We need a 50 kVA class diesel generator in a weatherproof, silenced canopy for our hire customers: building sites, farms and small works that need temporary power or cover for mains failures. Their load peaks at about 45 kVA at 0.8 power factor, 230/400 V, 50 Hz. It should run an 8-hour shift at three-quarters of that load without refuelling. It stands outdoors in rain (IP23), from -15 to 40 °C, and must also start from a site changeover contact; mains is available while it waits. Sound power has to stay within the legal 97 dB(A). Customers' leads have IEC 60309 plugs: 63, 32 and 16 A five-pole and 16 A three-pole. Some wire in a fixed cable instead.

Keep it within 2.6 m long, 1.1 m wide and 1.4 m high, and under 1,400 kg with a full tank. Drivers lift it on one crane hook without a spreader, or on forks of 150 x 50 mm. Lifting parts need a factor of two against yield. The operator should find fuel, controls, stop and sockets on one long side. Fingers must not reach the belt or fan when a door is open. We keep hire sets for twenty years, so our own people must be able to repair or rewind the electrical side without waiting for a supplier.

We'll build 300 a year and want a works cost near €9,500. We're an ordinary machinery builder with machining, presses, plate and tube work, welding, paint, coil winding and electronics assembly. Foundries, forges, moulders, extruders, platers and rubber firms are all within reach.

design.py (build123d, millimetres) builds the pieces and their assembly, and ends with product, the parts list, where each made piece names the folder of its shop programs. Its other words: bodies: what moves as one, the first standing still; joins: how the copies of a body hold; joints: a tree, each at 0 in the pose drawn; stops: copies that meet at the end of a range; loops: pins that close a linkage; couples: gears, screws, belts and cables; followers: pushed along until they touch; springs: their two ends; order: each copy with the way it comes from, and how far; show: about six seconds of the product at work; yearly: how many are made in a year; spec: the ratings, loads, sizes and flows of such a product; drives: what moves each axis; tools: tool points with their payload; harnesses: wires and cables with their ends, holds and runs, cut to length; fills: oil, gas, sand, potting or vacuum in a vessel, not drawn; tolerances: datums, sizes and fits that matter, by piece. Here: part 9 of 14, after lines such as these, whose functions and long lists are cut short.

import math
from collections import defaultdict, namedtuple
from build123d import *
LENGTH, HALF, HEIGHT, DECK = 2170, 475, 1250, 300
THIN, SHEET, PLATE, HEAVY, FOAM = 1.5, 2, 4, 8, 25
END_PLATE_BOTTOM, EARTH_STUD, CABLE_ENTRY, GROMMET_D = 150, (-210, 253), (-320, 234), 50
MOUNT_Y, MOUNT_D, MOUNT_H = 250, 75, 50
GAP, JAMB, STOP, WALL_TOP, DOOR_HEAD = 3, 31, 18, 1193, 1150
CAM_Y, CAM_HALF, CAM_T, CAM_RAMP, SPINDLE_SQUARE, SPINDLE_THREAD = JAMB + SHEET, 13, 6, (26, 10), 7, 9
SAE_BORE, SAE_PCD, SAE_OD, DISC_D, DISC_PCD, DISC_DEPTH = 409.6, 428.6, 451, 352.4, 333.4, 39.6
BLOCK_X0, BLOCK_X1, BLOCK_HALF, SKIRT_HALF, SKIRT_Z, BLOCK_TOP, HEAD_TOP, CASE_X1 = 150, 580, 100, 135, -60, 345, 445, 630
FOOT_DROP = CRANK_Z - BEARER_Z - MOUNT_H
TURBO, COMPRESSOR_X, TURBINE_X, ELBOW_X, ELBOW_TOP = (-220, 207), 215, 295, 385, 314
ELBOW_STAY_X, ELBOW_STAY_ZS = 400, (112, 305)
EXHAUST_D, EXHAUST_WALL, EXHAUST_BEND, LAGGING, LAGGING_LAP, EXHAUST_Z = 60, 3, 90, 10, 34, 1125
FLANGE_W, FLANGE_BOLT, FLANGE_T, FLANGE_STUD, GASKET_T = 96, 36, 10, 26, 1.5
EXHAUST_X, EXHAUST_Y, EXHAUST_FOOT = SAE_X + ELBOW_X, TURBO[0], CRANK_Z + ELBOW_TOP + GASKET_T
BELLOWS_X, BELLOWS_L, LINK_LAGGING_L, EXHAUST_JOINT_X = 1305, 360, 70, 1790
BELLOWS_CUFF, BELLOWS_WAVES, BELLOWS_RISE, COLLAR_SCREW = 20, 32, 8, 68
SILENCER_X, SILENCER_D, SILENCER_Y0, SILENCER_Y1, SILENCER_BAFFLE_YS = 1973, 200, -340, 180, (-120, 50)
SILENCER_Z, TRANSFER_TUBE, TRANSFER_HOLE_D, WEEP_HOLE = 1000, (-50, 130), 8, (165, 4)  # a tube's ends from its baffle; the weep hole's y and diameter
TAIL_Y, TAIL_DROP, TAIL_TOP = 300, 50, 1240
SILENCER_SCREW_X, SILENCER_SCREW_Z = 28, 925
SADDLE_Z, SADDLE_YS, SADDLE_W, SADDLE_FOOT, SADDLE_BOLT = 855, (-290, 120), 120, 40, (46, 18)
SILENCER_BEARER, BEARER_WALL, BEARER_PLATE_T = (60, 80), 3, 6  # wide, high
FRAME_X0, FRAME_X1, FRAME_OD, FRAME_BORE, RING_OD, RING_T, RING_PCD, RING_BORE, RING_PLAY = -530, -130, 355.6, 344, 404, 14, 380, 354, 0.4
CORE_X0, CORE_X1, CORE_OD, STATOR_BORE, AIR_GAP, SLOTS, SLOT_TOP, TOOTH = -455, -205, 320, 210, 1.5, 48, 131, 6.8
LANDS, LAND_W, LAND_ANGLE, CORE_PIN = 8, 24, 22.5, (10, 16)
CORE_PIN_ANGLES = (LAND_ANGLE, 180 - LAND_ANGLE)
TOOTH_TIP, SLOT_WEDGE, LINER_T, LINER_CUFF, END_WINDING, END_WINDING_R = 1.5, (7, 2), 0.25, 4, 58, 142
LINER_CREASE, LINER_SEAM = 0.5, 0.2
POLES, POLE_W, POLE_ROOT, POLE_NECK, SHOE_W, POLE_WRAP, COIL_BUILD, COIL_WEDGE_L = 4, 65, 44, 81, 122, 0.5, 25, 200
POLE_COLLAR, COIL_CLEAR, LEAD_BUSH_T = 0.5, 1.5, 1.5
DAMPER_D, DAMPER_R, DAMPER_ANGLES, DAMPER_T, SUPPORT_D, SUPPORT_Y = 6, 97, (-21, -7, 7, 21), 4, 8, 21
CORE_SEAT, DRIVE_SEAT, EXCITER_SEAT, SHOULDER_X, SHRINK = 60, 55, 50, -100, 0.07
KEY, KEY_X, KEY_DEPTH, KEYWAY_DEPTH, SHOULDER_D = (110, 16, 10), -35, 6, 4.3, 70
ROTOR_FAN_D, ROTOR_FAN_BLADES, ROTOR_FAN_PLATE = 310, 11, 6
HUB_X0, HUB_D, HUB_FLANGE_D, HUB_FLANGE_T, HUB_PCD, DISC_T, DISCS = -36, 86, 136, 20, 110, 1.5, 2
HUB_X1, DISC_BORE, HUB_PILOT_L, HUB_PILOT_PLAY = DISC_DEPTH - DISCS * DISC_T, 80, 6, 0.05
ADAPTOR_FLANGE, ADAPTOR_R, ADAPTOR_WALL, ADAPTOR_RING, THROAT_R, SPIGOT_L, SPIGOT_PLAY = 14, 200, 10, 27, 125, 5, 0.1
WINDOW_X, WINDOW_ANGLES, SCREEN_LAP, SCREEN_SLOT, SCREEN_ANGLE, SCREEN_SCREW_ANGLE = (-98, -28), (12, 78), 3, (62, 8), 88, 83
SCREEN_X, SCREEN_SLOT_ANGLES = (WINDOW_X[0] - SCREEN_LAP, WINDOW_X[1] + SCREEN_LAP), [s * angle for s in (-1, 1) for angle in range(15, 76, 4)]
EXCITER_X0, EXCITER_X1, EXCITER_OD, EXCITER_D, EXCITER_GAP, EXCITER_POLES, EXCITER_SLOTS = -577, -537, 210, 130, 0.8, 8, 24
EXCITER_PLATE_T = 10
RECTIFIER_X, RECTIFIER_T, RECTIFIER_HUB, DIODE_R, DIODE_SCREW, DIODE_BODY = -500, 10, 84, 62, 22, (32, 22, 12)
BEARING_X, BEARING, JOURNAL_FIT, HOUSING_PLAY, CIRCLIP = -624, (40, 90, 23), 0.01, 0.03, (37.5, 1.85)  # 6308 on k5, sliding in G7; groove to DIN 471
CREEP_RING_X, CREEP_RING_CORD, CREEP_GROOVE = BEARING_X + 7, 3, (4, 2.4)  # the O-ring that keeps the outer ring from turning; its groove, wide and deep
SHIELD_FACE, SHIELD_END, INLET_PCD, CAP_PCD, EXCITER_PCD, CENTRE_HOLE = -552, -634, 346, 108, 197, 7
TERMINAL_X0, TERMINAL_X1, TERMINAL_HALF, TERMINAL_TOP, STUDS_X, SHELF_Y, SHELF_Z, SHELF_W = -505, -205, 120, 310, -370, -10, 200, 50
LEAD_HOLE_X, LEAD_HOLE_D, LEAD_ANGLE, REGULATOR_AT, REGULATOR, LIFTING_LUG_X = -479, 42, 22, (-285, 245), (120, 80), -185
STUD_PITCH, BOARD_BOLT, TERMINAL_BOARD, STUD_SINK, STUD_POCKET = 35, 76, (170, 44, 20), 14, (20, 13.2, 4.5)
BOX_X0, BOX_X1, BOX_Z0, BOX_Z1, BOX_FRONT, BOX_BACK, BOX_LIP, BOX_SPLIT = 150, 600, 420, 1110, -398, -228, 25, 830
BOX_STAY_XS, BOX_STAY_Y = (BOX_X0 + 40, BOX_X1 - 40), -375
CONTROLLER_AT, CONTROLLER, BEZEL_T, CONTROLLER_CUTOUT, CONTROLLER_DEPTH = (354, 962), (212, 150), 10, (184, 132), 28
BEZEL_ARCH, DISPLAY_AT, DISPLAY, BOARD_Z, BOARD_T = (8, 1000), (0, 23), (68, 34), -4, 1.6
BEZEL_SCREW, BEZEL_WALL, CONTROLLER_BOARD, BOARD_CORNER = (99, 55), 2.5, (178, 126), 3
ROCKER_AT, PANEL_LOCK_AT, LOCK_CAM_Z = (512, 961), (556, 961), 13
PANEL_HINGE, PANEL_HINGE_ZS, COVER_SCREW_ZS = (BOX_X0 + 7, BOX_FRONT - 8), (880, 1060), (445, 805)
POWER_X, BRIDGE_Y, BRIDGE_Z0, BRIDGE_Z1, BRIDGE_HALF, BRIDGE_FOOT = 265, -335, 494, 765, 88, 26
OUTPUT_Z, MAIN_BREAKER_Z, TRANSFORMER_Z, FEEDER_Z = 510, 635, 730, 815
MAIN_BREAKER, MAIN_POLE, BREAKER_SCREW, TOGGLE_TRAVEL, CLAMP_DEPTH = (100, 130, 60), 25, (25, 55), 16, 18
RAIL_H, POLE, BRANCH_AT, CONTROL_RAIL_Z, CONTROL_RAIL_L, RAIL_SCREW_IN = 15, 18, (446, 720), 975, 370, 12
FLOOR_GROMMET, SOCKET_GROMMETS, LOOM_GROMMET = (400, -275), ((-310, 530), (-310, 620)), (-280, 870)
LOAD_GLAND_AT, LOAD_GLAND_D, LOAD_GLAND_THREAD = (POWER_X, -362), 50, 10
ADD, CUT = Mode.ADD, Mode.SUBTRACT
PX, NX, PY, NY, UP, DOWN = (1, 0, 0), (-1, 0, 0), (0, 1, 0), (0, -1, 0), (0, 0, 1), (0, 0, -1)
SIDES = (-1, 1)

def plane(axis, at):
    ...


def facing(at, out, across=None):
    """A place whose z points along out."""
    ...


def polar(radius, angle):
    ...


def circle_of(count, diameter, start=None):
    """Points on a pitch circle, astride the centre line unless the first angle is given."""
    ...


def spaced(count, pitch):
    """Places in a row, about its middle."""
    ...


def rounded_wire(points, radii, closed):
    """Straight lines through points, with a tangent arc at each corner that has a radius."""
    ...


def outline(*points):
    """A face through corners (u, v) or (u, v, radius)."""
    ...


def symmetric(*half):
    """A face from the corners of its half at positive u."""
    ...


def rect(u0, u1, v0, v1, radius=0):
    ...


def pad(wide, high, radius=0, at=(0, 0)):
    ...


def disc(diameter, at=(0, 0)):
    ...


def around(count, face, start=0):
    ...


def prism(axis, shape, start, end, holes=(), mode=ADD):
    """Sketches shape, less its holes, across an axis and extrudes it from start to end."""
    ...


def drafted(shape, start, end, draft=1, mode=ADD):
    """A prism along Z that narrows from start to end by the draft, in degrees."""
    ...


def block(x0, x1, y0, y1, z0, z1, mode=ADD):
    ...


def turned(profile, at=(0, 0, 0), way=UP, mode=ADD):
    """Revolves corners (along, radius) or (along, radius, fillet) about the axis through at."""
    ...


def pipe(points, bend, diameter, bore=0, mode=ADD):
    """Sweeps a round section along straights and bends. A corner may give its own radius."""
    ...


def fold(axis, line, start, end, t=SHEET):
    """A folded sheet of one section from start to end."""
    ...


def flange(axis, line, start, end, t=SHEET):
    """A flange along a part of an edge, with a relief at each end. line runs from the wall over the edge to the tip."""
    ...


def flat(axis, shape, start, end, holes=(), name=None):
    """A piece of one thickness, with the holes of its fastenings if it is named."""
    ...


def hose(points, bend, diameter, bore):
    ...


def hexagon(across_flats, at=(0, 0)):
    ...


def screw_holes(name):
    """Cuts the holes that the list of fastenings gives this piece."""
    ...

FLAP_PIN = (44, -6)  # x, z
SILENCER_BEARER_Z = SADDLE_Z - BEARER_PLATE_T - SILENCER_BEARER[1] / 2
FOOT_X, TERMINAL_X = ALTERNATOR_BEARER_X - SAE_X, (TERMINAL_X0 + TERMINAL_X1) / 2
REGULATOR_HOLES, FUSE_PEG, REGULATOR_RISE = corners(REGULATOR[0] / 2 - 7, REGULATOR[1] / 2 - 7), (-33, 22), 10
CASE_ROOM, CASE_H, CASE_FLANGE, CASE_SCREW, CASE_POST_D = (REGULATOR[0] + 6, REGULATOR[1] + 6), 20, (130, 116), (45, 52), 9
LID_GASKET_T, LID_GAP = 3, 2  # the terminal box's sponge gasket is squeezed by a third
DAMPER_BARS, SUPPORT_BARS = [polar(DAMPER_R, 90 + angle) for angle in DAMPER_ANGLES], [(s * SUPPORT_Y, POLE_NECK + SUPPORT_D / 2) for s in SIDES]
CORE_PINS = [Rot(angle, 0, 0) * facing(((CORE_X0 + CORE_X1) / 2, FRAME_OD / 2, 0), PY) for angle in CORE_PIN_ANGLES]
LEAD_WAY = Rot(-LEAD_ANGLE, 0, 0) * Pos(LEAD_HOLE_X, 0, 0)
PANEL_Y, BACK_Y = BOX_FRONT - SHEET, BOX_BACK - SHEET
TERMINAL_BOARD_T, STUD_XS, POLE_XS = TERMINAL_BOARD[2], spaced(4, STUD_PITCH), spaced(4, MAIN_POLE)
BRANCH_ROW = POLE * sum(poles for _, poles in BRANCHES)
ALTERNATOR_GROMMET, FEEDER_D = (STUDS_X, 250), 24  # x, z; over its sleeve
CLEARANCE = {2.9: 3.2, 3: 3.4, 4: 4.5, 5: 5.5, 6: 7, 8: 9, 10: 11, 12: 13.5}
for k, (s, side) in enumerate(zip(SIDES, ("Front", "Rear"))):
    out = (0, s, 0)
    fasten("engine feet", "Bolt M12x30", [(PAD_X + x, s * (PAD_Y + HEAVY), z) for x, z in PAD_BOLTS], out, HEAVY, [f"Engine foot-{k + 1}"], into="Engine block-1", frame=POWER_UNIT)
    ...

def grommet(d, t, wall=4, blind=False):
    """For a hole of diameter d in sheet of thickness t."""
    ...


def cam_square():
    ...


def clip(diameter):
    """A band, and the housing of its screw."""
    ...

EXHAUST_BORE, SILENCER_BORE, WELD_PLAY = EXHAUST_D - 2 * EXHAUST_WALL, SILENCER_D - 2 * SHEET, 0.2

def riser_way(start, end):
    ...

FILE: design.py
def make_exhaust_flange():
    return flat("Z", pad(FLANGE_W, FLANGE_W, 12), 0, FLANGE_T, [disc(EXHAUST_BORE)], "Exhaust flange")


def make_exhaust_gasket():
    return flat("Z", pad(FLANGE_W, FLANGE_W, 12), -GASKET_T, 0, [disc(EXHAUST_BORE)], "Exhaust gasket")


def make_exhaust_riser():
    return hose(riser_way(FLANGE_T, BELLOWS_X), EXHAUST_BEND, EXHAUST_D, EXHAUST_BORE)


def make_exhaust_lagging():
    """Wound round the riser; the edge of each lap shows."""
    points = riser_way(FLANGE_T + 3, BELLOWS_X - 5)
    path, outside = rounded_wire([Vector(p) for p in points], [EXHAUST_BEND] * len(points), False), EXHAUST_D + 2 * LAGGING
    with BuildPart() as piece:
        pipe(points, EXHAUST_BEND, outside, EXHAUST_D)
        for k in range(1, int(path.length / LAGGING_LAP)):
            along = k * LAGGING_LAP / path.length
            with BuildSketch(Plane(facing(path @ along, path % along, PY) * Rot(-8, -8, 0))):
                Circle(outside / 2 + 3)
                Circle(outside / 2 - 0.8, mode=CUT)
            extrude(amount=1, mode=CUT)
    return piece.part


def make_link_pipe_lagging():
    """A tight sleeve, pushed on before the flange is welded. It keeps the heat from the roof's lining and the top hose"""
    return flat("Z", disc(EXHAUST_D + 2 * LAGGING), 0, LINK_LAGGING_L, [disc(EXHAUST_D - 0.4)])


def make_bellows_lagging():
    crest = EXHAUST_D + 2 * BELLOWS_RISE
    return flat("Z", disc(crest + 2 * LAGGING), 5, BELLOWS_L - 5, [disc(crest - 0.4)])


def make_pipe_collar():
    """Threaded on the link pipe, it shuts the hole by which the flange passes the bulkhead"""
    return flat("X", pad(2 * COLLAR_SCREW + 26, FLANGE_W + 30, 10), -SHEET, 0, [disc(EXHAUST_D + 2 * LAGGING + 2)], "Pipe collar")


def make_lagging_band():
    """Holds an end of the wrap"""
    return clip(EXHAUST_D + 2 * LAGGING)


def make_exhaust_bellows():
    """Long enough to take the engine's roll, 7 sideways, at each start and stop"""
    r, cuff, waves, high, wall = EXHAUST_D / 2, BELLOWS_CUFF, BELLOWS_WAVES, BELLOWS_RISE, 0.6
    pitch = (BELLOWS_L - 2 * cuff) / waves

    def side(inset):
        return [(cuff + (k + 0.5) * pitch + s * (pitch / 4 - inset), r - inset + rise) for k in range(waves) for s, rise in ((-1, 0), (-1, high), (1, high), (1, 0))]

    bore = EXHAUST_BORE / 2
    with BuildPart() as piece:
        turned([(cuff, r - wall), (cuff, bore), (0, bore), (0, r), *side(0), (BELLOWS_L, r), (BELLOWS_L, bore), (BELLOWS_L - cuff, bore), (BELLOWS_L - cuff, r - wall), *reversed(side(wall))])
    return piece.part


def make_elbow_stay():
    outer, inner, foot = TURBO[0] + FLANGE_W / 2, -SKIRT_HALF - PLATE, ELBOW_STAY_ZS[0]
    with BuildPart() as piece:
        fold("X", [(outer, ELBOW_TOP + 4), (outer, foot + 85), (inner, foot + 28), (inner, foot - 16)], -18, 18, PLATE)
        screw_holes("Elbow stay")
    return piece.part


def make_exhaust_link_pipe():
    return flat("Z", disc(EXHAUST_D), 0, EXHAUST_JOINT_X - GASKET_T - FLANGE_T - BELLOWS_X - BELLOWS_L, [disc(EXHAUST_BORE)])


INLET_RISE, INLET_SLOPE = EXHAUST_Z - SILENCER_Z, 50
INLET_END = polar(20, 180 - INLET_SLOPE)
INLET_WAY = [(x, EXHAUST_Y, z) for x, z in ((EXHAUST_JOINT_X + FLANGE_T - SILENCER_X, INLET_RISE), (-INLET_RISE / math.tan(math.radians(INLET_SLOPE)), INLET_RISE), INLET_END)]


def make_silencer_shell():
    """Three chambers in series. Its crown lies 150 under the roof's grille, out of a finger's reach."""
    with BuildPart() as piece:
        prism("Y", disc(SILENCER_D), SILENCER_Y0, SILENCER_Y1, [disc(SILENCER_BORE)])
        pipe(INLET_WAY[1:], 0, EXHAUST_D + WELD_PLAY, mode=CUT)
        prism("Z", disc(WEEP_HOLE[1], (0, WEEP_HOLE[0])), -SILENCER_D / 2, 0, mode=CUT)
    return piece.part


def make_silencer_blind_end():
    return flat("Y", disc(SILENCER_D), -SHEET, 0)


def make_silencer_outlet_end():
    return flat("Y", disc(SILENCER_D), 0, SHEET, [disc(EXHAUST_D + WELD_PLAY, (0, -TAIL_DROP))])


def make_silencer_baffle():
    """Its notches let condensate run to the weep hole."""
    notches = [disc(10, (0, s * SILENCER_BORE / 2)) for s in SIDES]
    return flat("Y", disc(SILENCER_BORE - WELD_PLAY), 0, SHEET, [disc(EXHAUST_D + WELD_PLAY, (0, -TAIL_DROP))] + notches)


TRANSFER_HOLES = [facing((x, TRANSFER_TUBE[1] - 50 + y, z), (x, 0, z), PY) for x, z in circle_of(6, EXHAUST_D) for y in spaced(5, 16)]


def make_silencer_transfer_tube():
    """Leads from one chamber into the next, out of line with the tube before it; its long end is perforated."""
    with BuildPart() as piece:
        prism("Y", disc(EXHAUST_D), *TRANSFER_TUBE, [disc(EXHAUST_BORE)])
        with Locations(TRANSFER_HOLES):
            Hole(TRANSFER_HOLE_D / 2, depth=2 * EXHAUST_WALL)
    return piece.part


def make_silencer_inlet_pipe():
    return hose(INLET_WAY, EXHAUST_BEND, EXHAUST_D, EXHAUST_BORE)


TAIL_WAY = [(0, SILENCER_Y1 - 70, -TAIL_DROP), (0, TAIL_Y, -TAIL_DROP), (0, TAIL_Y, TAIL_TOP - SILENCER_Z)]


def make_tail_pipe():
    return hose(TAIL_WAY, EXHAUST_BEND, EXHAUST_D, EXHAUST_BORE)


def make_silencer_saddle():
    rise = SILENCER_Z - SADDLE_Z
    with BuildPart() as piece:
        fold("X", [(-PLATE, rise - 70), (-PLATE, 0), (SADDLE_FOOT, 0)], -SADDLE_W / 2, SADDLE_W / 2, PLATE)
        prism("Y", disc(SILENCER_D, (0, rise)), -PLATE, 0, mode=CUT)
        screw_holes("Silencer saddle")
    return piece.part


def make_silencer_bearer():
    """A closed section from wall to wall: on it the silencer bounces and rocks far above the firing rate of 37.5 Hz."""
    (wide, high), half = SILENCER_BEARER, HALF - SHEET - BEARER_PLATE_T
    return flat("Y", pad(wide, high, 2 * BEARER_WALL), -half, half, [pad(wide - 2 * BEARER_WALL, high - 2 * BEARER_WALL, BEARER_WALL)])


def bearer_end_plate(name=None):
    """Welded all round on the bearer's end. It lies flat on the wall, and is tapped for the wall's two screws"""
    half = SILENCER_SCREW_X + 12
    return flat("Y", rect(-half, half, -SILENCER_BEARER[1] / 2 - BEARER_PLATE_T, SILENCER_SCREW_Z + 14 - SILENCER_BEARER_Z, 5), 0, BEARER_PLATE_T, name=name)


def make_bearer_end_plate():
    return bearer_end_plate("Bearer end plate")


def make_saddle_pad():
    """Welded across the bearer, so that the saddle's bolts pass beside it"""
    return flat("Z", pad(SADDLE_W, 2 * (SADDLE_FOOT - SADDLE_BOLT[1]), 5, (0, SADDLE_BOLT[1])), -BEARER_PLATE_T, 0, name="Saddle pad")


def make_rain_cap_collar():
    x, z = FLAP_PIN
    with BuildPart() as piece:
        prism("Z", disc(EXHAUST_D + 4), -30, -8)
        for s in SIDES:
            prism("Y", rect(EXHAUST_D / 2 - 2, x + 7, -28, z + 5, 3), s * 3.1, s * 6)
        prism("Y", disc(5, FLAP_PIN), -4, 4)
        prism("Z", disc(EXHAUST_D), -30, 0, mode=CUT)
    return piece.part


def make_rain_cap_flap():
    x, z = FLAP_PIN
    with BuildPart() as piece:
        prism("Z", disc(EXHAUST_D + 8), 0, THIN)
        prism("Y", [rect(0, x + 4, 0, 5), rect(x - 6, x + 32, z - 6, z + 8, 5)], -3, 3, [disc(5.1, FLAP_PIN)])
    return piece.part


# ======================================================================================================================
# Alternator: brushless, single bearing
# ======================================================================================================================
FRAME_R, ROTOR_R, SPIGOT_R, CORE_L = FRAME_OD / 2, STATOR_BORE / 2 - AIR_GAP, (FRAME_BORE - SPIGOT_PLAY) / 2, CORE_X1 - CORE_X0
WEDGE_R = STATOR_BORE / 2 + TOOTH_TIP
COIL_R = WEDGE_R + SLOT_WEDGE[1]
RING_SEATS = ((FRAME_X0, FRAME_X0 + RING_T), (FRAME_X1 - RING_T, FRAME_X1))


def make_stator_frame():
    """Drawn finished: it is stress-relieved, then bored and faced with its rings in one setting, after all welding."""
    with BuildPart() as piece:
        prism("X", disc(FRAME_OD), FRAME_X0, FRAME_X1, [disc(FRAME_BORE)])
        for seat in RING_SEATS:
            prism("X", disc(RING_OD), *seat, [disc(RING_BORE - RING_PLAY)], CUT)
        with Locations(LEAD_WAY * Pos(0, 0, FRAME_R)):
            Hole(LEAD_HOLE_D / 2, depth=15)
        with Locations(CORE_PINS):
            Hole(CORE_PIN[0] / 2, depth=CORE_PIN[1])
    return piece.part


def frame_ring(start, end, name=None):
    return flat("X", disc(RING_OD), start, end, [disc(RING_BORE)], name)


def make_shield_ring():
    return frame_ring(0, RING_T, "Shield ring")


def make_adaptor_ring():
    return frame_ring(0, RING_T, "Adaptor ring")


def make_alternator_foot():
    return flat("Z", pad(120, 2 * MOUNT_Y + 80, 10), 0, HEAVY, name="Alternator foot")


def make_alternator_saddle():
    low = HEAVY - FOOT_DROP
    return flat("X", outline((50, low), (MOUNT_Y + 25, low), (MOUNT_Y + 25, low + 12), (165, -60), (50, -60)), -HEAVY / 2, HEAVY / 2, [disc(FRAME_OD)])


def make_alternator_lifting_lug():
    return flat("X", symmetric((40, 150), (30, FRAME_R + 62, 26)), -HEAVY / 2, HEAVY / 2, [disc(FRAME_OD), disc(28, (0, FRAME_R + 32))])


def slot_half(radius):
    """Half a slot's width, between teeth of even width."""
    return radius * math.tan(math.pi / SLOTS) - TOOTH / 2


def stator_slot(low=WEDGE_R, inset=0, crease=0):
    top = SLOT_TOP - inset
    return symmetric((slot_half(low) - inset, low, crease), (slot_half(top) - inset, top, 1 + LINER_T - inset))


def make_stator_core():
    """Eight lands are pressed into the frame; cooling air and the leads pass between them. Pins in two grooves take a short circuit's torque."""
    with BuildPart() as piece:
        with BuildSketch(plane("X", CORE_X0)):
            add(around(LANDS, rect(0, FRAME_R, -LAND_W / 2, LAND_W / 2), LAND_ANGLE))
            Circle((FRAME_BORE + SHRINK) / 2, mode=Mode.INTERSECT)
            Circle(CORE_OD / 2)
            Circle(STATOR_BORE / 2, mode=CUT)
            add(around(SLOTS, stator_slot()) + around(SLOTS, pad(3, 6, at=(0, STATOR_BORE / 2))), mode=CUT)
            add([pad(2 * CORE_PIN[1] + 1, CORE_PIN[0], 1, (FRAME_R, 0)).rotate(Axis.Z, angle) for angle in CORE_PIN_ANGLES], mode=CUT)
        extrude(amount=CORE_X1 - CORE_X0)
    return piece.part


def make_core_pin():
    d, long = CORE_PIN
    return flat("Z", disc(d), -long, 0, [disc(d - 4), rect(0, d, -0.3, 0.3)])


def liner(side, x0, x1):
    """Paper folded into a slot, from the corners of the slot's one side; a cuff stands out at each end."""
    with BuildPart() as piece:
        fold("X", [(-p[0], *p[1:]) for p in reversed(side)] + side, x0 - LINER_CUFF, x1 + LINER_CUFF, math.copysign(LINER_T, side[1][1] - side[0][1]))
    return piece.part


def make_slot_liner():
    """Its edges are folded over the winding, under the wedge."""
    return liner([(slot_half(SLOT_TOP), SLOT_TOP, 1), (slot_half(COIL_R), COIL_R, LINER_CREASE), (LINER_SEAM / 2, COIL_R)], CORE_X0, CORE_X1)


def make_slot_wedge():
    return flat("X", rect(-SLOT_WEDGE[0] / 2, SLOT_WEDGE[0] / 2, WEDGE_R, COIL_R), CORE_X0 - LINER_CUFF, CORE_X1 + LINER_CUFF)


def slot_winding(slots, x0, x1, overhang, inner, outer):
    """The conductors in their slots, with both end windings."""
    neck, round_off = 5, (outer - inner) / 3
    with BuildPart() as piece:
        prism("X", slots, x0 - neck, x1 + neck)
        for x, s in ((x0, -1), (x1, 1)):
            turned([(x + s * neck, inner), (x + s * neck, outer), (x + s * overhang, outer, round_off), (x + s * overhang, inner, round_off)], way=PX)
    return piece.part


def make_stator_winding():
    return slot_winding(around(SLOTS, stator_slot(COIL_R + LINER_T, LINER_T, LINER_CREASE)), CORE_X0, CORE_X1, END_WINDING, COIL_R, END_WINDING_R)


ADAPTOR_BORE, BAFFLE_FACE, SAE_SPIGOT_R = ADAPTOR_R - ADAPTOR_WALL, FRAME_X1 + ADAPTOR_RING, (SAE_BORE - SPIGOT_PLAY) / 2
ADAPTOR_OUTSIDE = [(SPIGOT_L, SAE_SPIGOT_R - 1), (SPIGOT_L - 1, SAE_SPIGOT_R), (0, SAE_SPIGOT_R), (0, SAE_OD / 2), (-ADAPTOR_FLANGE, SAE_OD / 2),
                   (-ADAPTOR_FLANGE, ADAPTOR_R + 3), (-ADAPTOR_FLANGE - 3, ADAPTOR_R), (BAFFLE_FACE - 3, ADAPTOR_R), (BAFFLE_FACE - 5, RING_OD / 2), (FRAME_X1, RING_OD / 2),
                   (FRAME_X1, SPIGOT_R), (FRAME_X1 - SPIGOT_L + 1, SPIGOT_R), (FRAME_X1 - SPIGOT_L, SPIGOT_R - 1)]
ADAPTOR_INSIDE = [(FRAME_X1 - SPIGOT_L, SPIGOT_R - 10), (BAFFLE_FACE - 8, SPIGOT_R - 12, 4), (BAFFLE_FACE - 8, THROAT_R), (BAFFLE_FACE, THROAT_R),
                  (BAFFLE_FACE, ADAPTOR_BORE - 2, 3), (SPIGOT_L, ADAPTOR_BORE + 1)]


def adaptor_windows():
    return around(4, outline((0, 0), *[polar(1.5 * ADAPTOR_R, angle) for angle in WINDOW_ANGLES]))


def make_adaptor():
    """SAE 3 adaptor: spigots into flywheel housing and stator frame, a baffle before the rotor fan, and four windows for its air."""
    with BuildPart() as piece:
        turned(ADAPTOR_OUTSIDE + ADAPTOR_INSIDE, way=PX)
        prism("X", adaptor_windows(), *WINDOW_X, mode=CUT)
        screw_holes("Adaptor")
    return piece.part


def make_outlet_screen():
    """A rolled half band, slotted over the adaptor's windows."""
    (x0, x1), (long, wide), far = SCREEN_X, SCREEN_SLOT, 1.5 * ADAPTOR_R
    with BuildPart() as piece:
        prism("X", disc(2 * (ADAPTOR_R + THIN)), x0, x1, [disc(2 * ADAPTOR_R)])
        prism("X", outline((0, 0), polar(far, -SCREEN_ANGLE), (far, -far), (far, far), polar(far, SCREEN_ANGLE)), x0, x1, mode=Mode.INTERSECT)
        prism("X", [pad(10, wide, 0, (ADAPTOR_R, 0)).rotate(Axis.Z, angle) for angle in SCREEN_SLOT_ANGLES], (x0 + x1 - long) / 2, (x0 + x1 + long) / 2, mode=CUT)
        screw_holes("Outlet screen")
    return piece.part


SEAT_R, EXCITER_R, SHIELD_BACK, SHIELD_WEB, SHIELD_LIP = (BEARING[1] + HOUSING_PLAY) / 2, EXCITER_OD / 2, EXCITER_X0 - 26, EXCITER_X1 - 2, FRAME_X0 + SPIGOT_L

SHIELD_RIM = [(SHIELD_LIP, SPIGOT_R - 1), (SHIELD_LIP - 1, SPIGOT_R), (FRAME_X0, SPIGOT_R), (FRAME_X0, RING_OD / 2), (SHIELD_FACE, RING_OD / 2)]
SHIELD_DOME = [(SHIELD_FACE, SPIGOT_R - 6), (SHIELD_FACE + 2, SPIGOT_R - 8), (SHIELD_FACE + 2, EXCITER_R + 11, 4), (SHIELD_BACK - 10, EXCITER_R + 9, 10),
               (SHIELD_BACK - 10, SEAT_R + 19, 4), (SHIELD_END, SEAT_R + 18)]
SHIELD_SKIRT = [(SHIELD_WEB, SPIGOT_R - 10, 4), (SHIELD_LIP, SPIGOT_R - 9)]
SHIELD_FLOOR = [(SHIELD_BACK + 5, SEAT_R + 12), (SHIELD_BACK, SEAT_R + 17), (SHIELD_BACK, EXCITER_R - 5, 5), (EXCITER_X0, EXCITER_R - 4)]
BEARING_SEAT = [(SHIELD_END, SEAT_R), (SHIELD_BACK + 4, SEAT_R), (SHIELD_BACK + 5, SEAT_R + 1)]
BEARING_GROOVE = [(CREEP_RING_X + s * CREEP_GROOVE[0] / 2, SEAT_R + rise) for s, rise in ((-1, -1), (-1, CREEP_GROOVE[1]), (1, CREEP_GROOVE[1]), (1, -1))]
EXCITER_BORE = [(EXCITER_X0, EXCITER_R), (SHIELD_WEB - 1, EXCITER_R), (SHIELD_WEB, EXCITER_R + 1)]


def shield_windows():
    """Six, drafted toward the outside."""
    with BuildSketch(plane("X", SHIELD_FACE)) as section:
        add(around(6, outline((*polar(124, 8), 6), (*polar(154, 7), 6), (*polar(163, 30), 100), (*polar(154, 53), 6), (*polar(124, 52), 6), (*polar(134, 30), 90))))
    extrude(section.sketch, amount=SHIELD_WEB - SHIELD_FACE + 1, taper=2, mode=CUT)


def exciter_bosses(mode=ADD):
    prism("X", [disc(16, at) for at in circle_of(4, EXCITER_PCD + 3)], SHIELD_BACK, EXCITER_X0, mode=mode)


def make_end_shield():
    """Carries the exciter's stator and the bearing, which slides in its seat, as the crankshaft locates the rotor. Cooling air enters by its windows."""
    with BuildPart() as piece:
        turned(SHIELD_RIM + SHIELD_DOME + BEARING_SEAT + SHIELD_FLOOR + EXCITER_BORE + SHIELD_SKIRT, way=PX)
        turned(BEARING_GROOVE, way=PX, mode=CUT)
        exciter_bosses()
        shield_windows()
        screw_holes("End shield")
    return piece.part


def make_inlet_screen():
    return flat("X", disc(INLET_PCD + 14), SHIELD_FACE - THIN, SHIELD_FACE, [disc(EXCITER_OD + 30)] + around(72, rect(126, 164, -4, 4, 4), 2.5), "Inlet screen")


def make_bearing_cap():
    return flat("X", disc(CAP_PCD + 18), SHIELD_END - PLATE, SHIELD_END, name="Bearing cap")


def key_outline():
    return pad(KEY[0], KEY[1], KEY[1] / 2, (KEY_X, 0))


def keyway():
    """DIN 6885."""
    return rect(-KEY[1] / 2, KEY[1] / 2, 0, DRIVE_SEAT / 2 + KEYWAY_DEPTH)


def shaft_steps(seats, way):
    """Corners from a shaft's end up over seats (start, diameter), each with a lead-in; the last is the collar."""
    steps = []
    for x, d in seats:
        steps += [(x, radius) for _, radius in steps[-1:]] + [(x, d / 2 - 1), (x + way * 2, d / 2)]
    return steps


SHAFT_X0, SHAFT_X1 = BEARING_X - 7, HUB_X1 - 2
FREE_END = shaft_steps([(SHAFT_X0, BEARING[0] + JOURNAL_FIT), (BEARING_X + BEARING[2], EXCITER_SEAT + SHRINK), (RECTIFIER_X + RECTIFIER_T, CORE_SEAT + SHRINK), (CORE_X1, SHOULDER_D)], 1)
DRIVE_END = shaft_steps([(SHAFT_X1, DRIVE_SEAT + SHRINK), (SHOULDER_X, SHOULDER_D)], -1)


def make_rotor_shaft():
    (groove, wide), mouth = CIRCLIP, CENTRE_HOLE * math.tan(math.radians(30))
    with BuildPart() as piece:
        turned([(SHAFT_X0 + CENTRE_HOLE, 0), (SHAFT_X0, mouth), *FREE_END, *reversed(DRIVE_END), (SHAFT_X1, mouth), (SHAFT_X1 - CENTRE_HOLE, 0)], way=PX)
        prism("X", disc(EXCITER_SEAT), BEARING_X - wide, BEARING_X, [disc(groove)], CUT)
        prism("Z", key_outline(), DRIVE_SEAT / 2 - KEY_DEPTH, DRIVE_SEAT, mode=CUT)
    return piece.part


def make_shaft_key():
    return flat("Z", key_outline(), DRIVE_SEAT / 2 - KEY_DEPTH, DRIVE_SEAT / 2 - KEY_DEPTH + KEY[2])


def pole_cross(start, end, neck, radius, bore):
    """Four salient poles, with holes for the damper cage and the coil supports."""
    bars = [disc(DAMPER_D + 0.2, at) for at in DAMPER_BARS] + [disc(SUPPORT_D + 0.4, at) for at in SUPPORT_BARS]
    with BuildPart() as piece:
        with BuildSketch(plane("X", start)):
            add(around(POLES, symmetric((neck / 2, 0), (neck / 2, POLE_NECK), (SHOE_W / 2, POLE_NECK), (SHOE_W / 2, radius + 1))))
            Rectangle(2 * POLE_ROOT, 2 * POLE_ROOT)
            Circle(radius, mode=Mode.INTERSECT)
            add([disc(bore)] + [each for bar in bars for each in around(POLES, bar)], mode=CUT)
        extrude(amount=end - start)
    return piece.part


def make_rotor_core():
    return pole_cross(CORE_X0, CORE_X1, POLE_W, ROTOR_R, CORE_SEAT)


def make_damper_plate():
    """Joins the damper bars into a cage, and rounds the poles' ends for the coils."""
    return pole_cross(0, DAMPER_T, POLE_W - 2 * DAMPER_T, ROTOR_R, SHOULDER_D + 2)


def make_damper_bar():
    half = CORE_L / 2 + DAMPER_T + 1
    return flat("X", disc(DAMPER_D), -half, half)


def pole_outline(grow):
    return pad(CORE_L + 2 * (DAMPER_T + grow), POLE_W + 2 * grow, DAMPER_T + grow)


def make_pole_collar():
    """Insulates the coil from the pole's shoe. One half is pushed on from each end."""
    half = (pole_outline(POLE_WRAP + COIL_BUILD) - pole_outline(0)) & rect(0, CORE_L, -SHOE_W, SHOE_W)
    return flat("Z", half, POLE_NECK - POLE_COLLAR, POLE_NECK)


def make_pole_wrap():
    return flat("Z", pole_outline(POLE_WRAP), POLE_ROOT, POLE_NECK - POLE_COLLAR, [pole_outline(0)])


COIL_SIDE, COIL_END = POLE_W / 2 + POLE_WRAP + COIL_BUILD, CORE_L / 2 + DAMPER_T + POLE_WRAP + COIL_BUILD
COIL_WEDGE = [(COIL_SIDE + 2, COIL_SIDE), (POLE_NECK, COIL_SIDE), (POLE_NECK, SHOE_W / 2), (SHOE_W / 2, POLE_NECK), (COIL_SIDE, POLE_NECK), (COIL_SIDE, COIL_SIDE + 2)]
COIL_WEDGE_DUCT = [(COIL_SIDE + 3, COIL_SIDE + 3), (POLE_NECK - 4, COIL_SIDE + 3), (COIL_SIDE + 3, POLE_NECK - 4)]


def make_field_coil():
    """Wound on its pole, clear of the yoke; it narrows toward the root."""
    with BuildPart() as piece:
        for z, side in ((POLE_ROOT + COIL_CLEAR, POLE_ROOT + COIL_CLEAR - 2), (COIL_SIDE + 2, COIL_SIDE), (POLE_NECK - POLE_COLLAR, COIL_SIDE)):
            with BuildSketch(Plane.XY.offset(z)):
                add(pole_outline(side - POLE_W / 2))
        loft(ruled=True)
        prism("Z", pole_outline(POLE_WRAP), POLE_ROOT, POLE_NECK, mode=CUT)
    return piece.part


def make_coil_support_bar():
    """Holds the coil's ends in against their own spin."""
    return flat("X", disc(SUPPORT_D), -COIL_END, COIL_END)


def make_coil_wedge():
    """Hooks under two pole shoes and holds the coils' sides; air passes through it."""
    return flat("X", outline(*COIL_WEDGE), -COIL_WEDGE_L / 2, COIL_WEDGE_L / 2, [outline(*COIL_WEDGE_DUCT)])


ROTOR_FAN_FACE = HUB_X0 - ROTOR_FAN_PLATE
ROTOR_FAN_HUB = [(SHOULDER_X, HUB_D / 2), (ROTOR_FAN_FACE, HUB_D / 2 + 2, 5)]
ROTOR_FAN_BORE = [(SHOULDER_X, DRIVE_SEAT / 2 + 1), (SHOULDER_X + 1, DRIVE_SEAT / 2), (HUB_X0, DRIVE_SEAT / 2)]


def rotor_fan_blades(piece):
    with BuildSketch(plane("X", ROTOR_FAN_FACE)) as section:
        add(around(ROTOR_FAN_BLADES, rect(88, ROTOR_FAN_D / 2 - 4, -4, 4)))
    extrude(section.sketch, amount=SHOULDER_X + 1 - ROTOR_FAN_FACE, taper=1.5)
    fillet(piece.edges().filter_by(GeomType.LINE).filter_by_position(Axis.X, ROTOR_FAN_FACE - 0.1, ROTOR_FAN_FACE + 0.1), 3)


def make_rotor_fan():
    """Radial blades on a back plate, keyed between the shaft's shoulder and the hub."""
    with BuildPart() as piece:
        turned([*ROTOR_FAN_HUB, (ROTOR_FAN_FACE, ROTOR_FAN_D / 2), (HUB_X0, ROTOR_FAN_D / 2), *reversed(ROTOR_FAN_BORE)], way=PX)
        rotor_fan_blades(piece)
        prism("X", keyway(), SHOULDER_X, HUB_X0, mode=CUT)
    return piece.part


HUB_BOSS = [(HUB_X0, HUB_D / 2 - 1), (HUB_X0 + 1, HUB_D / 2), (HUB_X1 - HUB_FLANGE_T - 3, HUB_D / 2), (HUB_X1 - HUB_FLANGE_T, HUB_D / 2 + 3), (HUB_X1 - HUB_FLANGE_T, HUB_FLANGE_D / 2)]
HUB_END, PILOT_R = HUB_X1 + HUB_PILOT_L, (DISC_BORE - HUB_PILOT_PLAY) / 2
HUB_FACE = [(HUB_X1 - 1, HUB_FLANGE_D / 2), (HUB_X1, HUB_FLANGE_D / 2 - 1), (HUB_X1, PILOT_R), (HUB_END - 1, PILOT_R), (HUB_END, PILOT_R - 1)]


def make_coupling_hub():
    """Its pilot centres the rotor in the discs, as their rim does in the flywheel."""
    bore = DRIVE_SEAT / 2
    with BuildPart() as piece:
        turned([(HUB_X0 + 1, bore), (HUB_X0, bore + 1), *HUB_BOSS, *HUB_FACE, (HUB_END, bore)], way=PX)
        prism("X", keyway(), HUB_X0, HUB_END, mode=CUT)
        screw_holes("Coupling hub")
    return piece.part


DISC_EDGE = [(0, DISC_BORE / 2 + 0.5), (0.5, DISC_BORE / 2), (DISC_T, DISC_BORE / 2)]
DISC_RIM = [(along, (DISC_D - SPIGOT_PLAY) / 2) for along in (DISC_T, 0)]


def make_coupling_disc():
    """SAE 11.5 disc. The chamfer of its bore clears the corner of the hub's pilot."""
    with BuildPart() as piece:
        turned(DISC_EDGE + DISC_RIM, way=PX)
        screw_holes("Coupling disc")
    return piece.part


def make_disc_clamp_ring():
    return flat("X", disc(HUB_FLANGE_D), 0, PLATE, [disc(DISC_BORE + 1)], "Disc clamp ring")


EXCITER_POLE_W, EXCITER_NECK, EXCITER_YOKE, EXCITER_BUILD = 22, 72, 92, 11


def exciter_stator_plate(stock=0, name=None):
    with BuildPart() as piece:
        with BuildSketch(plane("X", 0)):
            Circle((EXCITER_OD + SHRINK) / 2 + stock)
            Circle(EXCITER_YOKE, mode=CUT)
            add(around(EXCITER_POLES, symmetric((19, 60), (19, EXCITER_NECK), (EXCITER_POLE_W / 2, EXCITER_NECK), (EXCITER_POLE_W / 2, EXCITER_YOKE + 2))))
            Circle(EXCITER_D / 2 + EXCITER_GAP - stock, mode=CUT)
        extrude(amount=EXCITER_PLATE_T)
        screw_holes(name)
    return piece.part


def make_exciter_stator_core():
    """One of four bonded plates. Their carbon steel, about 700 A/m coercive, keeps some 50 mT in the gap, from which the voltage builds up."""
    return exciter_stator_plate(name="Exciter stator core")


def exciter_pole_outline(grow):
    return pad(EXCITER_X1 - EXCITER_X0 + 2 * (2 + grow), EXCITER_POLE_W + 2 * grow, 2 + grow)


def make_exciter_pole_wrap():
    """Insulates the coil from the pole and, by its turned-out edge, from the shoe."""
    with BuildPart() as piece:
        prism("Z", exciter_pole_outline(POLE_WRAP), EXCITER_NECK, EXCITER_YOKE - 2, [exciter_pole_outline(0)])
        prism("Z", exciter_pole_outline(POLE_WRAP + EXCITER_BUILD), EXCITER_NECK, EXCITER_NECK + POLE_COLLAR, [exciter_pole_outline(0)])
    return piece.part


def make_exciter_field_coil():
    return flat("Z", exciter_pole_outline(POLE_WRAP + EXCITER_BUILD), EXCITER_NECK + POLE_COLLAR, EXCITER_YOKE - 4, [exciter_pole_outline(POLE_WRAP)])


def exciter_slot_side(inset, radius):
    floor, deep, half, flare = EXCITER_D / 2 - 20, 18, 2.5, 2
    return [(half + (flare * rise - inset * math.hypot(flare, deep)) / deep, floor + rise, radius) for rise in (inset, deep - inset)]


def exciter_slot(inset=0):
    return symmetric(*exciter_slot_side(inset, LINER_CREASE + LINER_T - inset))


def make_exciter_slot_liner():
    """Its edges are folded over the winding, and shut the slot under the teeth's tips."""
    side = exciter_slot_side(0, LINER_CREASE)
    return liner(side + [(LINER_SEAM / 2, side[-1][1])], EXCITER_X0, EXCITER_X1)


def make_exciter_rotor_core():
    slots = around(EXCITER_SLOTS, exciter_slot()) + around(EXCITER_SLOTS, pad(2.5, 6, at=(0, EXCITER_D / 2)))
    return flat("X", disc(EXCITER_D), EXCITER_X0, EXCITER_X1, [disc(EXCITER_SEAT)] + slots)


def make_exciter_rotor_winding():
    return slot_winding(around(EXCITER_SLOTS, exciter_slot(LINER_T)), EXCITER_X0, EXCITER_X1, 17, EXCITER_D / 2 - 22, EXCITER_D / 2 - 1)


def carrier_outline():
    return [disc(RECTIFIER_HUB), pad(40, 2 * (DIODE_R + DIODE_SCREW + 9), 10)]


def make_rectifier_carrier():
    """The diodes' heat sink; its arms lie behind two poles and leave the air its way."""
    return flat("X", carrier_outline(), RECTIFIER_X, RECTIFIER_X + RECTIFIER_T, [disc(EXCITER_SEAT)], "Rectifier carrier")


def rectifier_foot():
    return pad(2 * DIODE_SCREW + 14, DIODE_BODY[1], 5)


def make_rotating_rectifier():
    with BuildPart() as piece:
        prism("Z", rectifier_foot(), 0, PLATE)
        prism("Z", pad(*DIODE_BODY[:2], 2), PLATE, DIODE_BODY[2])
        screw_holes("Rotating rectifier")
    return piece.part


def make_balance_weight():
    return flat("Z", rectifier_foot(), 0, PLATE, name="Balance weight")


def make_circlip():
    groove, wide = CIRCLIP
    lugs = [(s * 5, groove / 2 + 3) for s in SIDES]
    return flat("Z", [disc(groove + 7, (0, -1))] + [disc(6.5, at) for at in lugs], 0, wide - 0.1, [disc(groove), rect(-2, 2, 0, groove)] + [disc(2.5, at) for at in lugs])


def make_bearing_inner_ring():
    return flat("Z", disc(56), 0, BEARING[2], [disc(BEARING[0])])


def make_bearing_outer_ring():
    return flat("Z", disc(BEARING[1]), 0, BEARING[2], [disc(56.1)])


def make_bearing_o_ring():
    with BuildPart() as piece:
        Torus((BEARING[1] + CREEP_RING_CORD) / 2, CREEP_RING_CORD / 2)
    return piece.part


TERMINAL_FOOT = math.sqrt(FRAME_R ** 2 - (TERMINAL_HALF - SHEET) ** 2)


def make_terminal_box_end():
    return flat("X", rect(-TERMINAL_HALF, TERMINAL_HALF, TERMINAL_FOOT, TERMINAL_TOP), 0, SHEET, [disc(FRAME_OD)])


def terminal_wall(name, holes):
    half = (TERMINAL_X1 - TERMINAL_X0) / 2 - SHEET
    with BuildPart() as piece:
        fold("X", [(24 - TERMINAL_HALF, TERMINAL_TOP), (-TERMINAL_HALF, TERMINAL_TOP), (-TERMINAL_HALF, TERMINAL_FOOT)], -half, half)
        for shape in holes:
            prism("Y", shape, -TERMINAL_HALF, SHEET - TERMINAL_HALF, mode=CUT)
        screw_holes(name)
    return piece.part


def make_terminal_box_front():
    return terminal_wall("Terminal box front", [disc(GROMMET_D, (ALTERNATOR_GROMMET[0] - TERMINAL_X, ALTERNATOR_GROMMET[1]))])


def make_terminal_box_back():
    return terminal_wall("Terminal box back", [])


def make_terminal_box_lid():
    return flat("Z", pad(TERMINAL_X1 - TERMINAL_X0, 2 * TERMINAL_HALF, 4), 0, SHEET, name="Terminal box lid")


def make_terminal_box_gasket():
    long, wide = TERMINAL_X1 - TERMINAL_X0, 2 * TERMINAL_HALF
    return flat("Z", pad(long, wide, 4), -LID_GASKET_T, 0, [pad(long - 20, wide - 44, 4)], "Terminal box gasket")


def make_feeder_grommet():
    """Its membrane closes round the feeder's sleeve, so that the rotor's fan draws no air through the terminal box."""
    with BuildPart() as piece:
        add(grommet(GROMMET_D, SHEET, blind=True))
        prism("Z", disc(FEEDER_D), -SHEET - 3, 0, mode=CUT)
    return piece.part


def make_lead_bush():
    """Covers the edge of the hole by which the leads leave the frame."""
    with BuildPart() as wall:
        prism("X", disc(FRAME_OD), -LEAD_HOLE_D, LEAD_HOLE_D, [disc(FRAME_BORE)])
        prism("Z", disc(LEAD_HOLE_D), 0, FRAME_OD, mode=CUT)
    with BuildPart() as piece:
        prism("X", disc(FRAME_OD + 2 * LEAD_BUSH_T), -LEAD_HOLE_D, LEAD_HOLE_D, [disc(FRAME_BORE - 2 * LEAD_BUSH_T)])
        prism("Z", disc(LEAD_HOLE_D + 5), 0, FRAME_OD, [disc(LEAD_HOLE_D - 2 * LEAD_BUSH_T)], Mode.INTERSECT)
        add(wall.part, mode=CUT)
    return piece.part


def make_terminal_shelf():
    return flat("Z", pad(TERMINAL_X1 - TERMINAL_X0 - 2 * SHEET, SHELF_W), -HEAVY, 0, name="Terminal shelf")


def make_terminal_board():
    """Four M8 studs for lugs; their heads lie clear of the steel below, in pockets that hold them by their flats."""
    with BuildPart() as piece:
        prism("Z", pad(*TERMINAL_BOARD[:2]), 0, TERMINAL_BOARD_T)
        prism("Z", [pad(*STUD_POCKET, (x, 0)) for x in STUD_XS], 0, STUD_SINK, mode=CUT)
        screw_holes("Terminal board")
    return piece.part


def make_regulator_board():
    return flat("Z", pad(*REGULATOR, BOARD_CORNER), 0, BOARD_T, [disc(2.7, FUSE_PEG)] + [disc(CLEARANCE[4], at) for at in REGULATOR_HOLES])


def make_regulator_case():
    """The board sits on the pegs of its posts. Soft resin buries both its faces and the feet of its tall parts; plug, fuse and trimmer screws stand out."""
    with BuildPart() as piece:
        prism("Z", pad(*CASE_FLANGE, 5), 0, SHEET)
        prism("Z", pad(CASE_ROOM[0] + 2 * SHEET, CASE_ROOM[1] + 2 * SHEET, BOARD_CORNER + SHEET), SHEET, CASE_H, [pad(*CASE_ROOM, BOARD_CORNER)])
        prism("Z", [disc(CASE_POST_D, at) for at in REGULATOR_HOLES], SHEET, REGULATOR_RISE)
        prism("Z", [disc(4, at) for at in REGULATOR_HOLES], REGULATOR_RISE, REGULATOR_RISE + 2 * BOARD_T)
        screw_holes("Regulator case")
    return piece.part


# ======================================================================================================================
# Control box
# ======================================================================================================================
def make_control_box():
    with BuildPart() as piece:
        fold("Z", [(BOX_X1 - BOX_LIP, BOX_FRONT), (BOX_X1, BOX_FRONT), (BOX_X1, BOX_BACK), (BOX_X0, BOX_BACK), (BOX_X0, BOX_FRONT), (BOX_X0 + BOX_LIP, BOX_FRONT)], BOX_Z0, BOX_Z1)
        prism("Y", disc(GROMMET_D, (POWER_X, FEEDER_Z)), BACK_Y, BOX_BACK, mode=CUT)
        prism("X", [disc(GROMMET_D, at) for at in (*SOCKET_GROMMETS, LOOM_GROMMET)], BOX_X1 - SHEET, BOX_X1, mode=CUT)
        screw_holes("Control box")
    return piece.part


def make_control_box_top():
    return flat("Z", rect(BOX_X0, BOX_X1, BOX_FRONT, BOX_BACK, 2 * SHEET), 0, SHEET, name="Control box top")


def make_control_box_stay():
    """Ties the box's top to the door's header, which lifts its sway well above the engine's 25 Hz"""
    header, top, drop = DOOR_HEAD + SHEET, BOX_Z1 + SHEET, BOX_FRONT - 7
    with BuildPart() as piece:
        fold("X", [(10 - HALF, header), (drop, header), (drop, top), (BOX_STAY_Y + 16, top)], -25, 25, PLATE)
        screw_holes("Control box stay")
    return piece.part


def make_control_box_floor():
    return flat("Z", rect(BOX_X0, BOX_X1, BOX_FRONT, BOX_BACK, 2 * SHEET), -SHEET, 0, [disc(GROMMET_D, FLOOR_GROMMET), disc(LOAD_GLAND_D + 0.4, LOAD_GLAND_AT)])


def make_load_cable_gland():
    """Grips the user's cable straight under the output studs. A blanking disc shuts it as delivered"""
    with BuildPart() as piece:
        turned([(-LOAD_GLAND_THREAD, 0), (-LOAD_GLAND_THREAD, LOAD_GLAND_D / 2), (42, LOAD_GLAND_D / 2, 6), (42, 0)])
        for start, end in ((0, 7), (16, 32)):
            prism("Z", hexagon(55), start, end)
        for start, end in ((-LOAD_GLAND_THREAD, 36), (38, 42)):
            prism("Z", disc(36), start, end, mode=CUT)
    return piece.part


def make_gland_nut():
    return flat("Z", hexagon(57), 0, 5, [disc(LOAD_GLAND_D)])


def make_breaker_bridge():
    """Brings the main breaker up to its cover. Its lower edge ends behind the terminal board, where no wire can reach it."""
    left, right = POWER_X - BRIDGE_HALF, POWER_X + BRIDGE_HALF
    with BuildPart() as piece:
        fold("Z", [(left + BRIDGE_FOOT, BACK_Y), (left, BACK_Y), (left, BRIDGE_Y), (right, BRIDGE_Y), (right, BACK_Y), (right - BRIDGE_FOOT, BACK_Y)], BRIDGE_Z0, BRIDGE_Z1)
        screw_holes("Breaker bridge")
    return piece.part


def make_rail_bracket():
    with BuildPart() as piece:
        fold("Z", [(-15, BRIDGE_Y), (13, BRIDGE_Y), (13, BACK_Y), (-15, BACK_Y)], -25, 25)
        screw_holes("Rail bracket")
    return piece.part


def make_breaker_cover():
    windows = [pad(BRANCH_ROW + 1, 46, 0, BRANCH_AT), pad(MAIN_BREAKER[0] + 1, 52, 0, (POWER_X, MAIN_BREAKER_Z))]
    return flat("Y", rect(BOX_X0 + 4, BOX_X1 - 4, BOX_Z0, BOX_SPLIT - 1, 3), PANEL_Y, BOX_FRONT, windows, "Breaker cover")


def make_control_panel():
    """Its upper and lower edges are folded in, against the push on the keys."""
    holes = [pad(*CONTROLLER_CUTOUT, 3, CONTROLLER_AT), pad(11, 30, 0, ROCKER_AT), disc(19.2, PANEL_LOCK_AT)]
    low, top, lip, past = BOX_SPLIT + 1, BOX_Z1 - 2, 14, BOX_LIP + 12
    with BuildPart() as piece:
        prism("Y", rect(PANEL_HINGE[0] + 8, BOX_X1 - 4, low, top, 3), PANEL_Y, BOX_FRONT, holes)
        for z, s in ((low, 1), (top, -1)):
            flange("X", [(PANEL_Y, z + s * 20), (PANEL_Y, z), (PANEL_Y + lip, z)], BOX_X0 + past, BOX_X1 - past, s * SHEET)
        screw_holes("Control panel")
    return piece.part


def make_panel_hinge_pin():
    with BuildPart() as piece:
        turned([(-30, 0), (-30, 5, 3), (0, 5), (0, 3), (20, 3), (20, 0)])
        block(-3, 3, 0, BOX_FRONT - PANEL_HINGE[1], -27, 0)
    return piece.part


def make_panel_hinge_socket():
    with BuildPart() as piece:
        turned([(0, 0), (0, 5), (30, 5, 3), (30, 0)])
        prism("Z", outline((0, -2), (16, 2), (16, PANEL_Y - PANEL_HINGE[1]), (8, PANEL_Y - PANEL_HINGE[1]), (0, 3)), 0, 27)
        prism("Z", disc(6.1), 0, 21, mode=CUT)
    return piece.part


def make_panel_lock():
    with BuildPart() as piece:
        turned([(4, 6.05), (4, 14, 2), (0, 14), (0, 9.5), (-SHEET, 9.5), (-SHEET, 10.2), (-10, 9), (-10, 6.05)])
    return piece.part


def make_panel_lock_barrel():
    with BuildPart() as piece:
        turned([(8, 0), (8, 9, 1), (4.1, 9), (4.1, 6), (-10.1, 6), (-10.1, 0)])
        prism("Z", pad(SPINDLE_SQUARE, SPINDLE_SQUARE), 0.5 - LOCK_CAM_Z, -10)
        prism("Z", disc(6), -LOCK_CAM_Z - SPINDLE_THREAD, -10)
        block(-1, 1, -5, 5, 3, 8, CUT)
    return piece.part


def make_panel_lock_cam():
    behind = -2 * SHEET
    with BuildPart() as piece:
        prism("Y", outline((-8, -10.1), (12, -10.1), (15, behind), (34, behind), (34, behind - 3), (17, behind - 3), (14, -LOCK_CAM_Z), (-8, -LOCK_CAM_Z)), -7, 7)
        prism("Z", cam_square(), -LOCK_CAM_Z, -10, mode=CUT)
    return piece.part


def make_control_switch():
    with BuildPart() as piece:
        prism("Z", pad(14, 33, 1), 0, 2)
        prism("X", symmetric((0, -20), (14, -20), (15.5, -SHEET), (14.9, -SHEET), (14.9, 0)), -5.4, 5.4)
        prism("X", outline((-13, 2), (13, 2), (13, 7), (0, 4), (-13, 3)), -5, 5)
    return piece.part


KEYPAD_T, SWITCH_H = 1, 5
KEYPAD_Z = BEZEL_T - BEZEL_WALL - KEYPAD_T


def bezel_outline(inset=0):
    """Its upper edge is arched."""
    (u, v), (rise, radius) = (size / 2 - inset for size in CONTROLLER), BEZEL_ARCH
    return symmetric((u, -v, 10 - inset), (u, v - 2, 10 - inset), (0, v - 2 + rise, radius - inset))


def bezel_body():
    with BuildPart() as body:
        drafted(bezel_outline(), 0, BEZEL_T)
        fillet(body.edges().group_by(Axis.Z)[-1], 3.5)
    return body.part
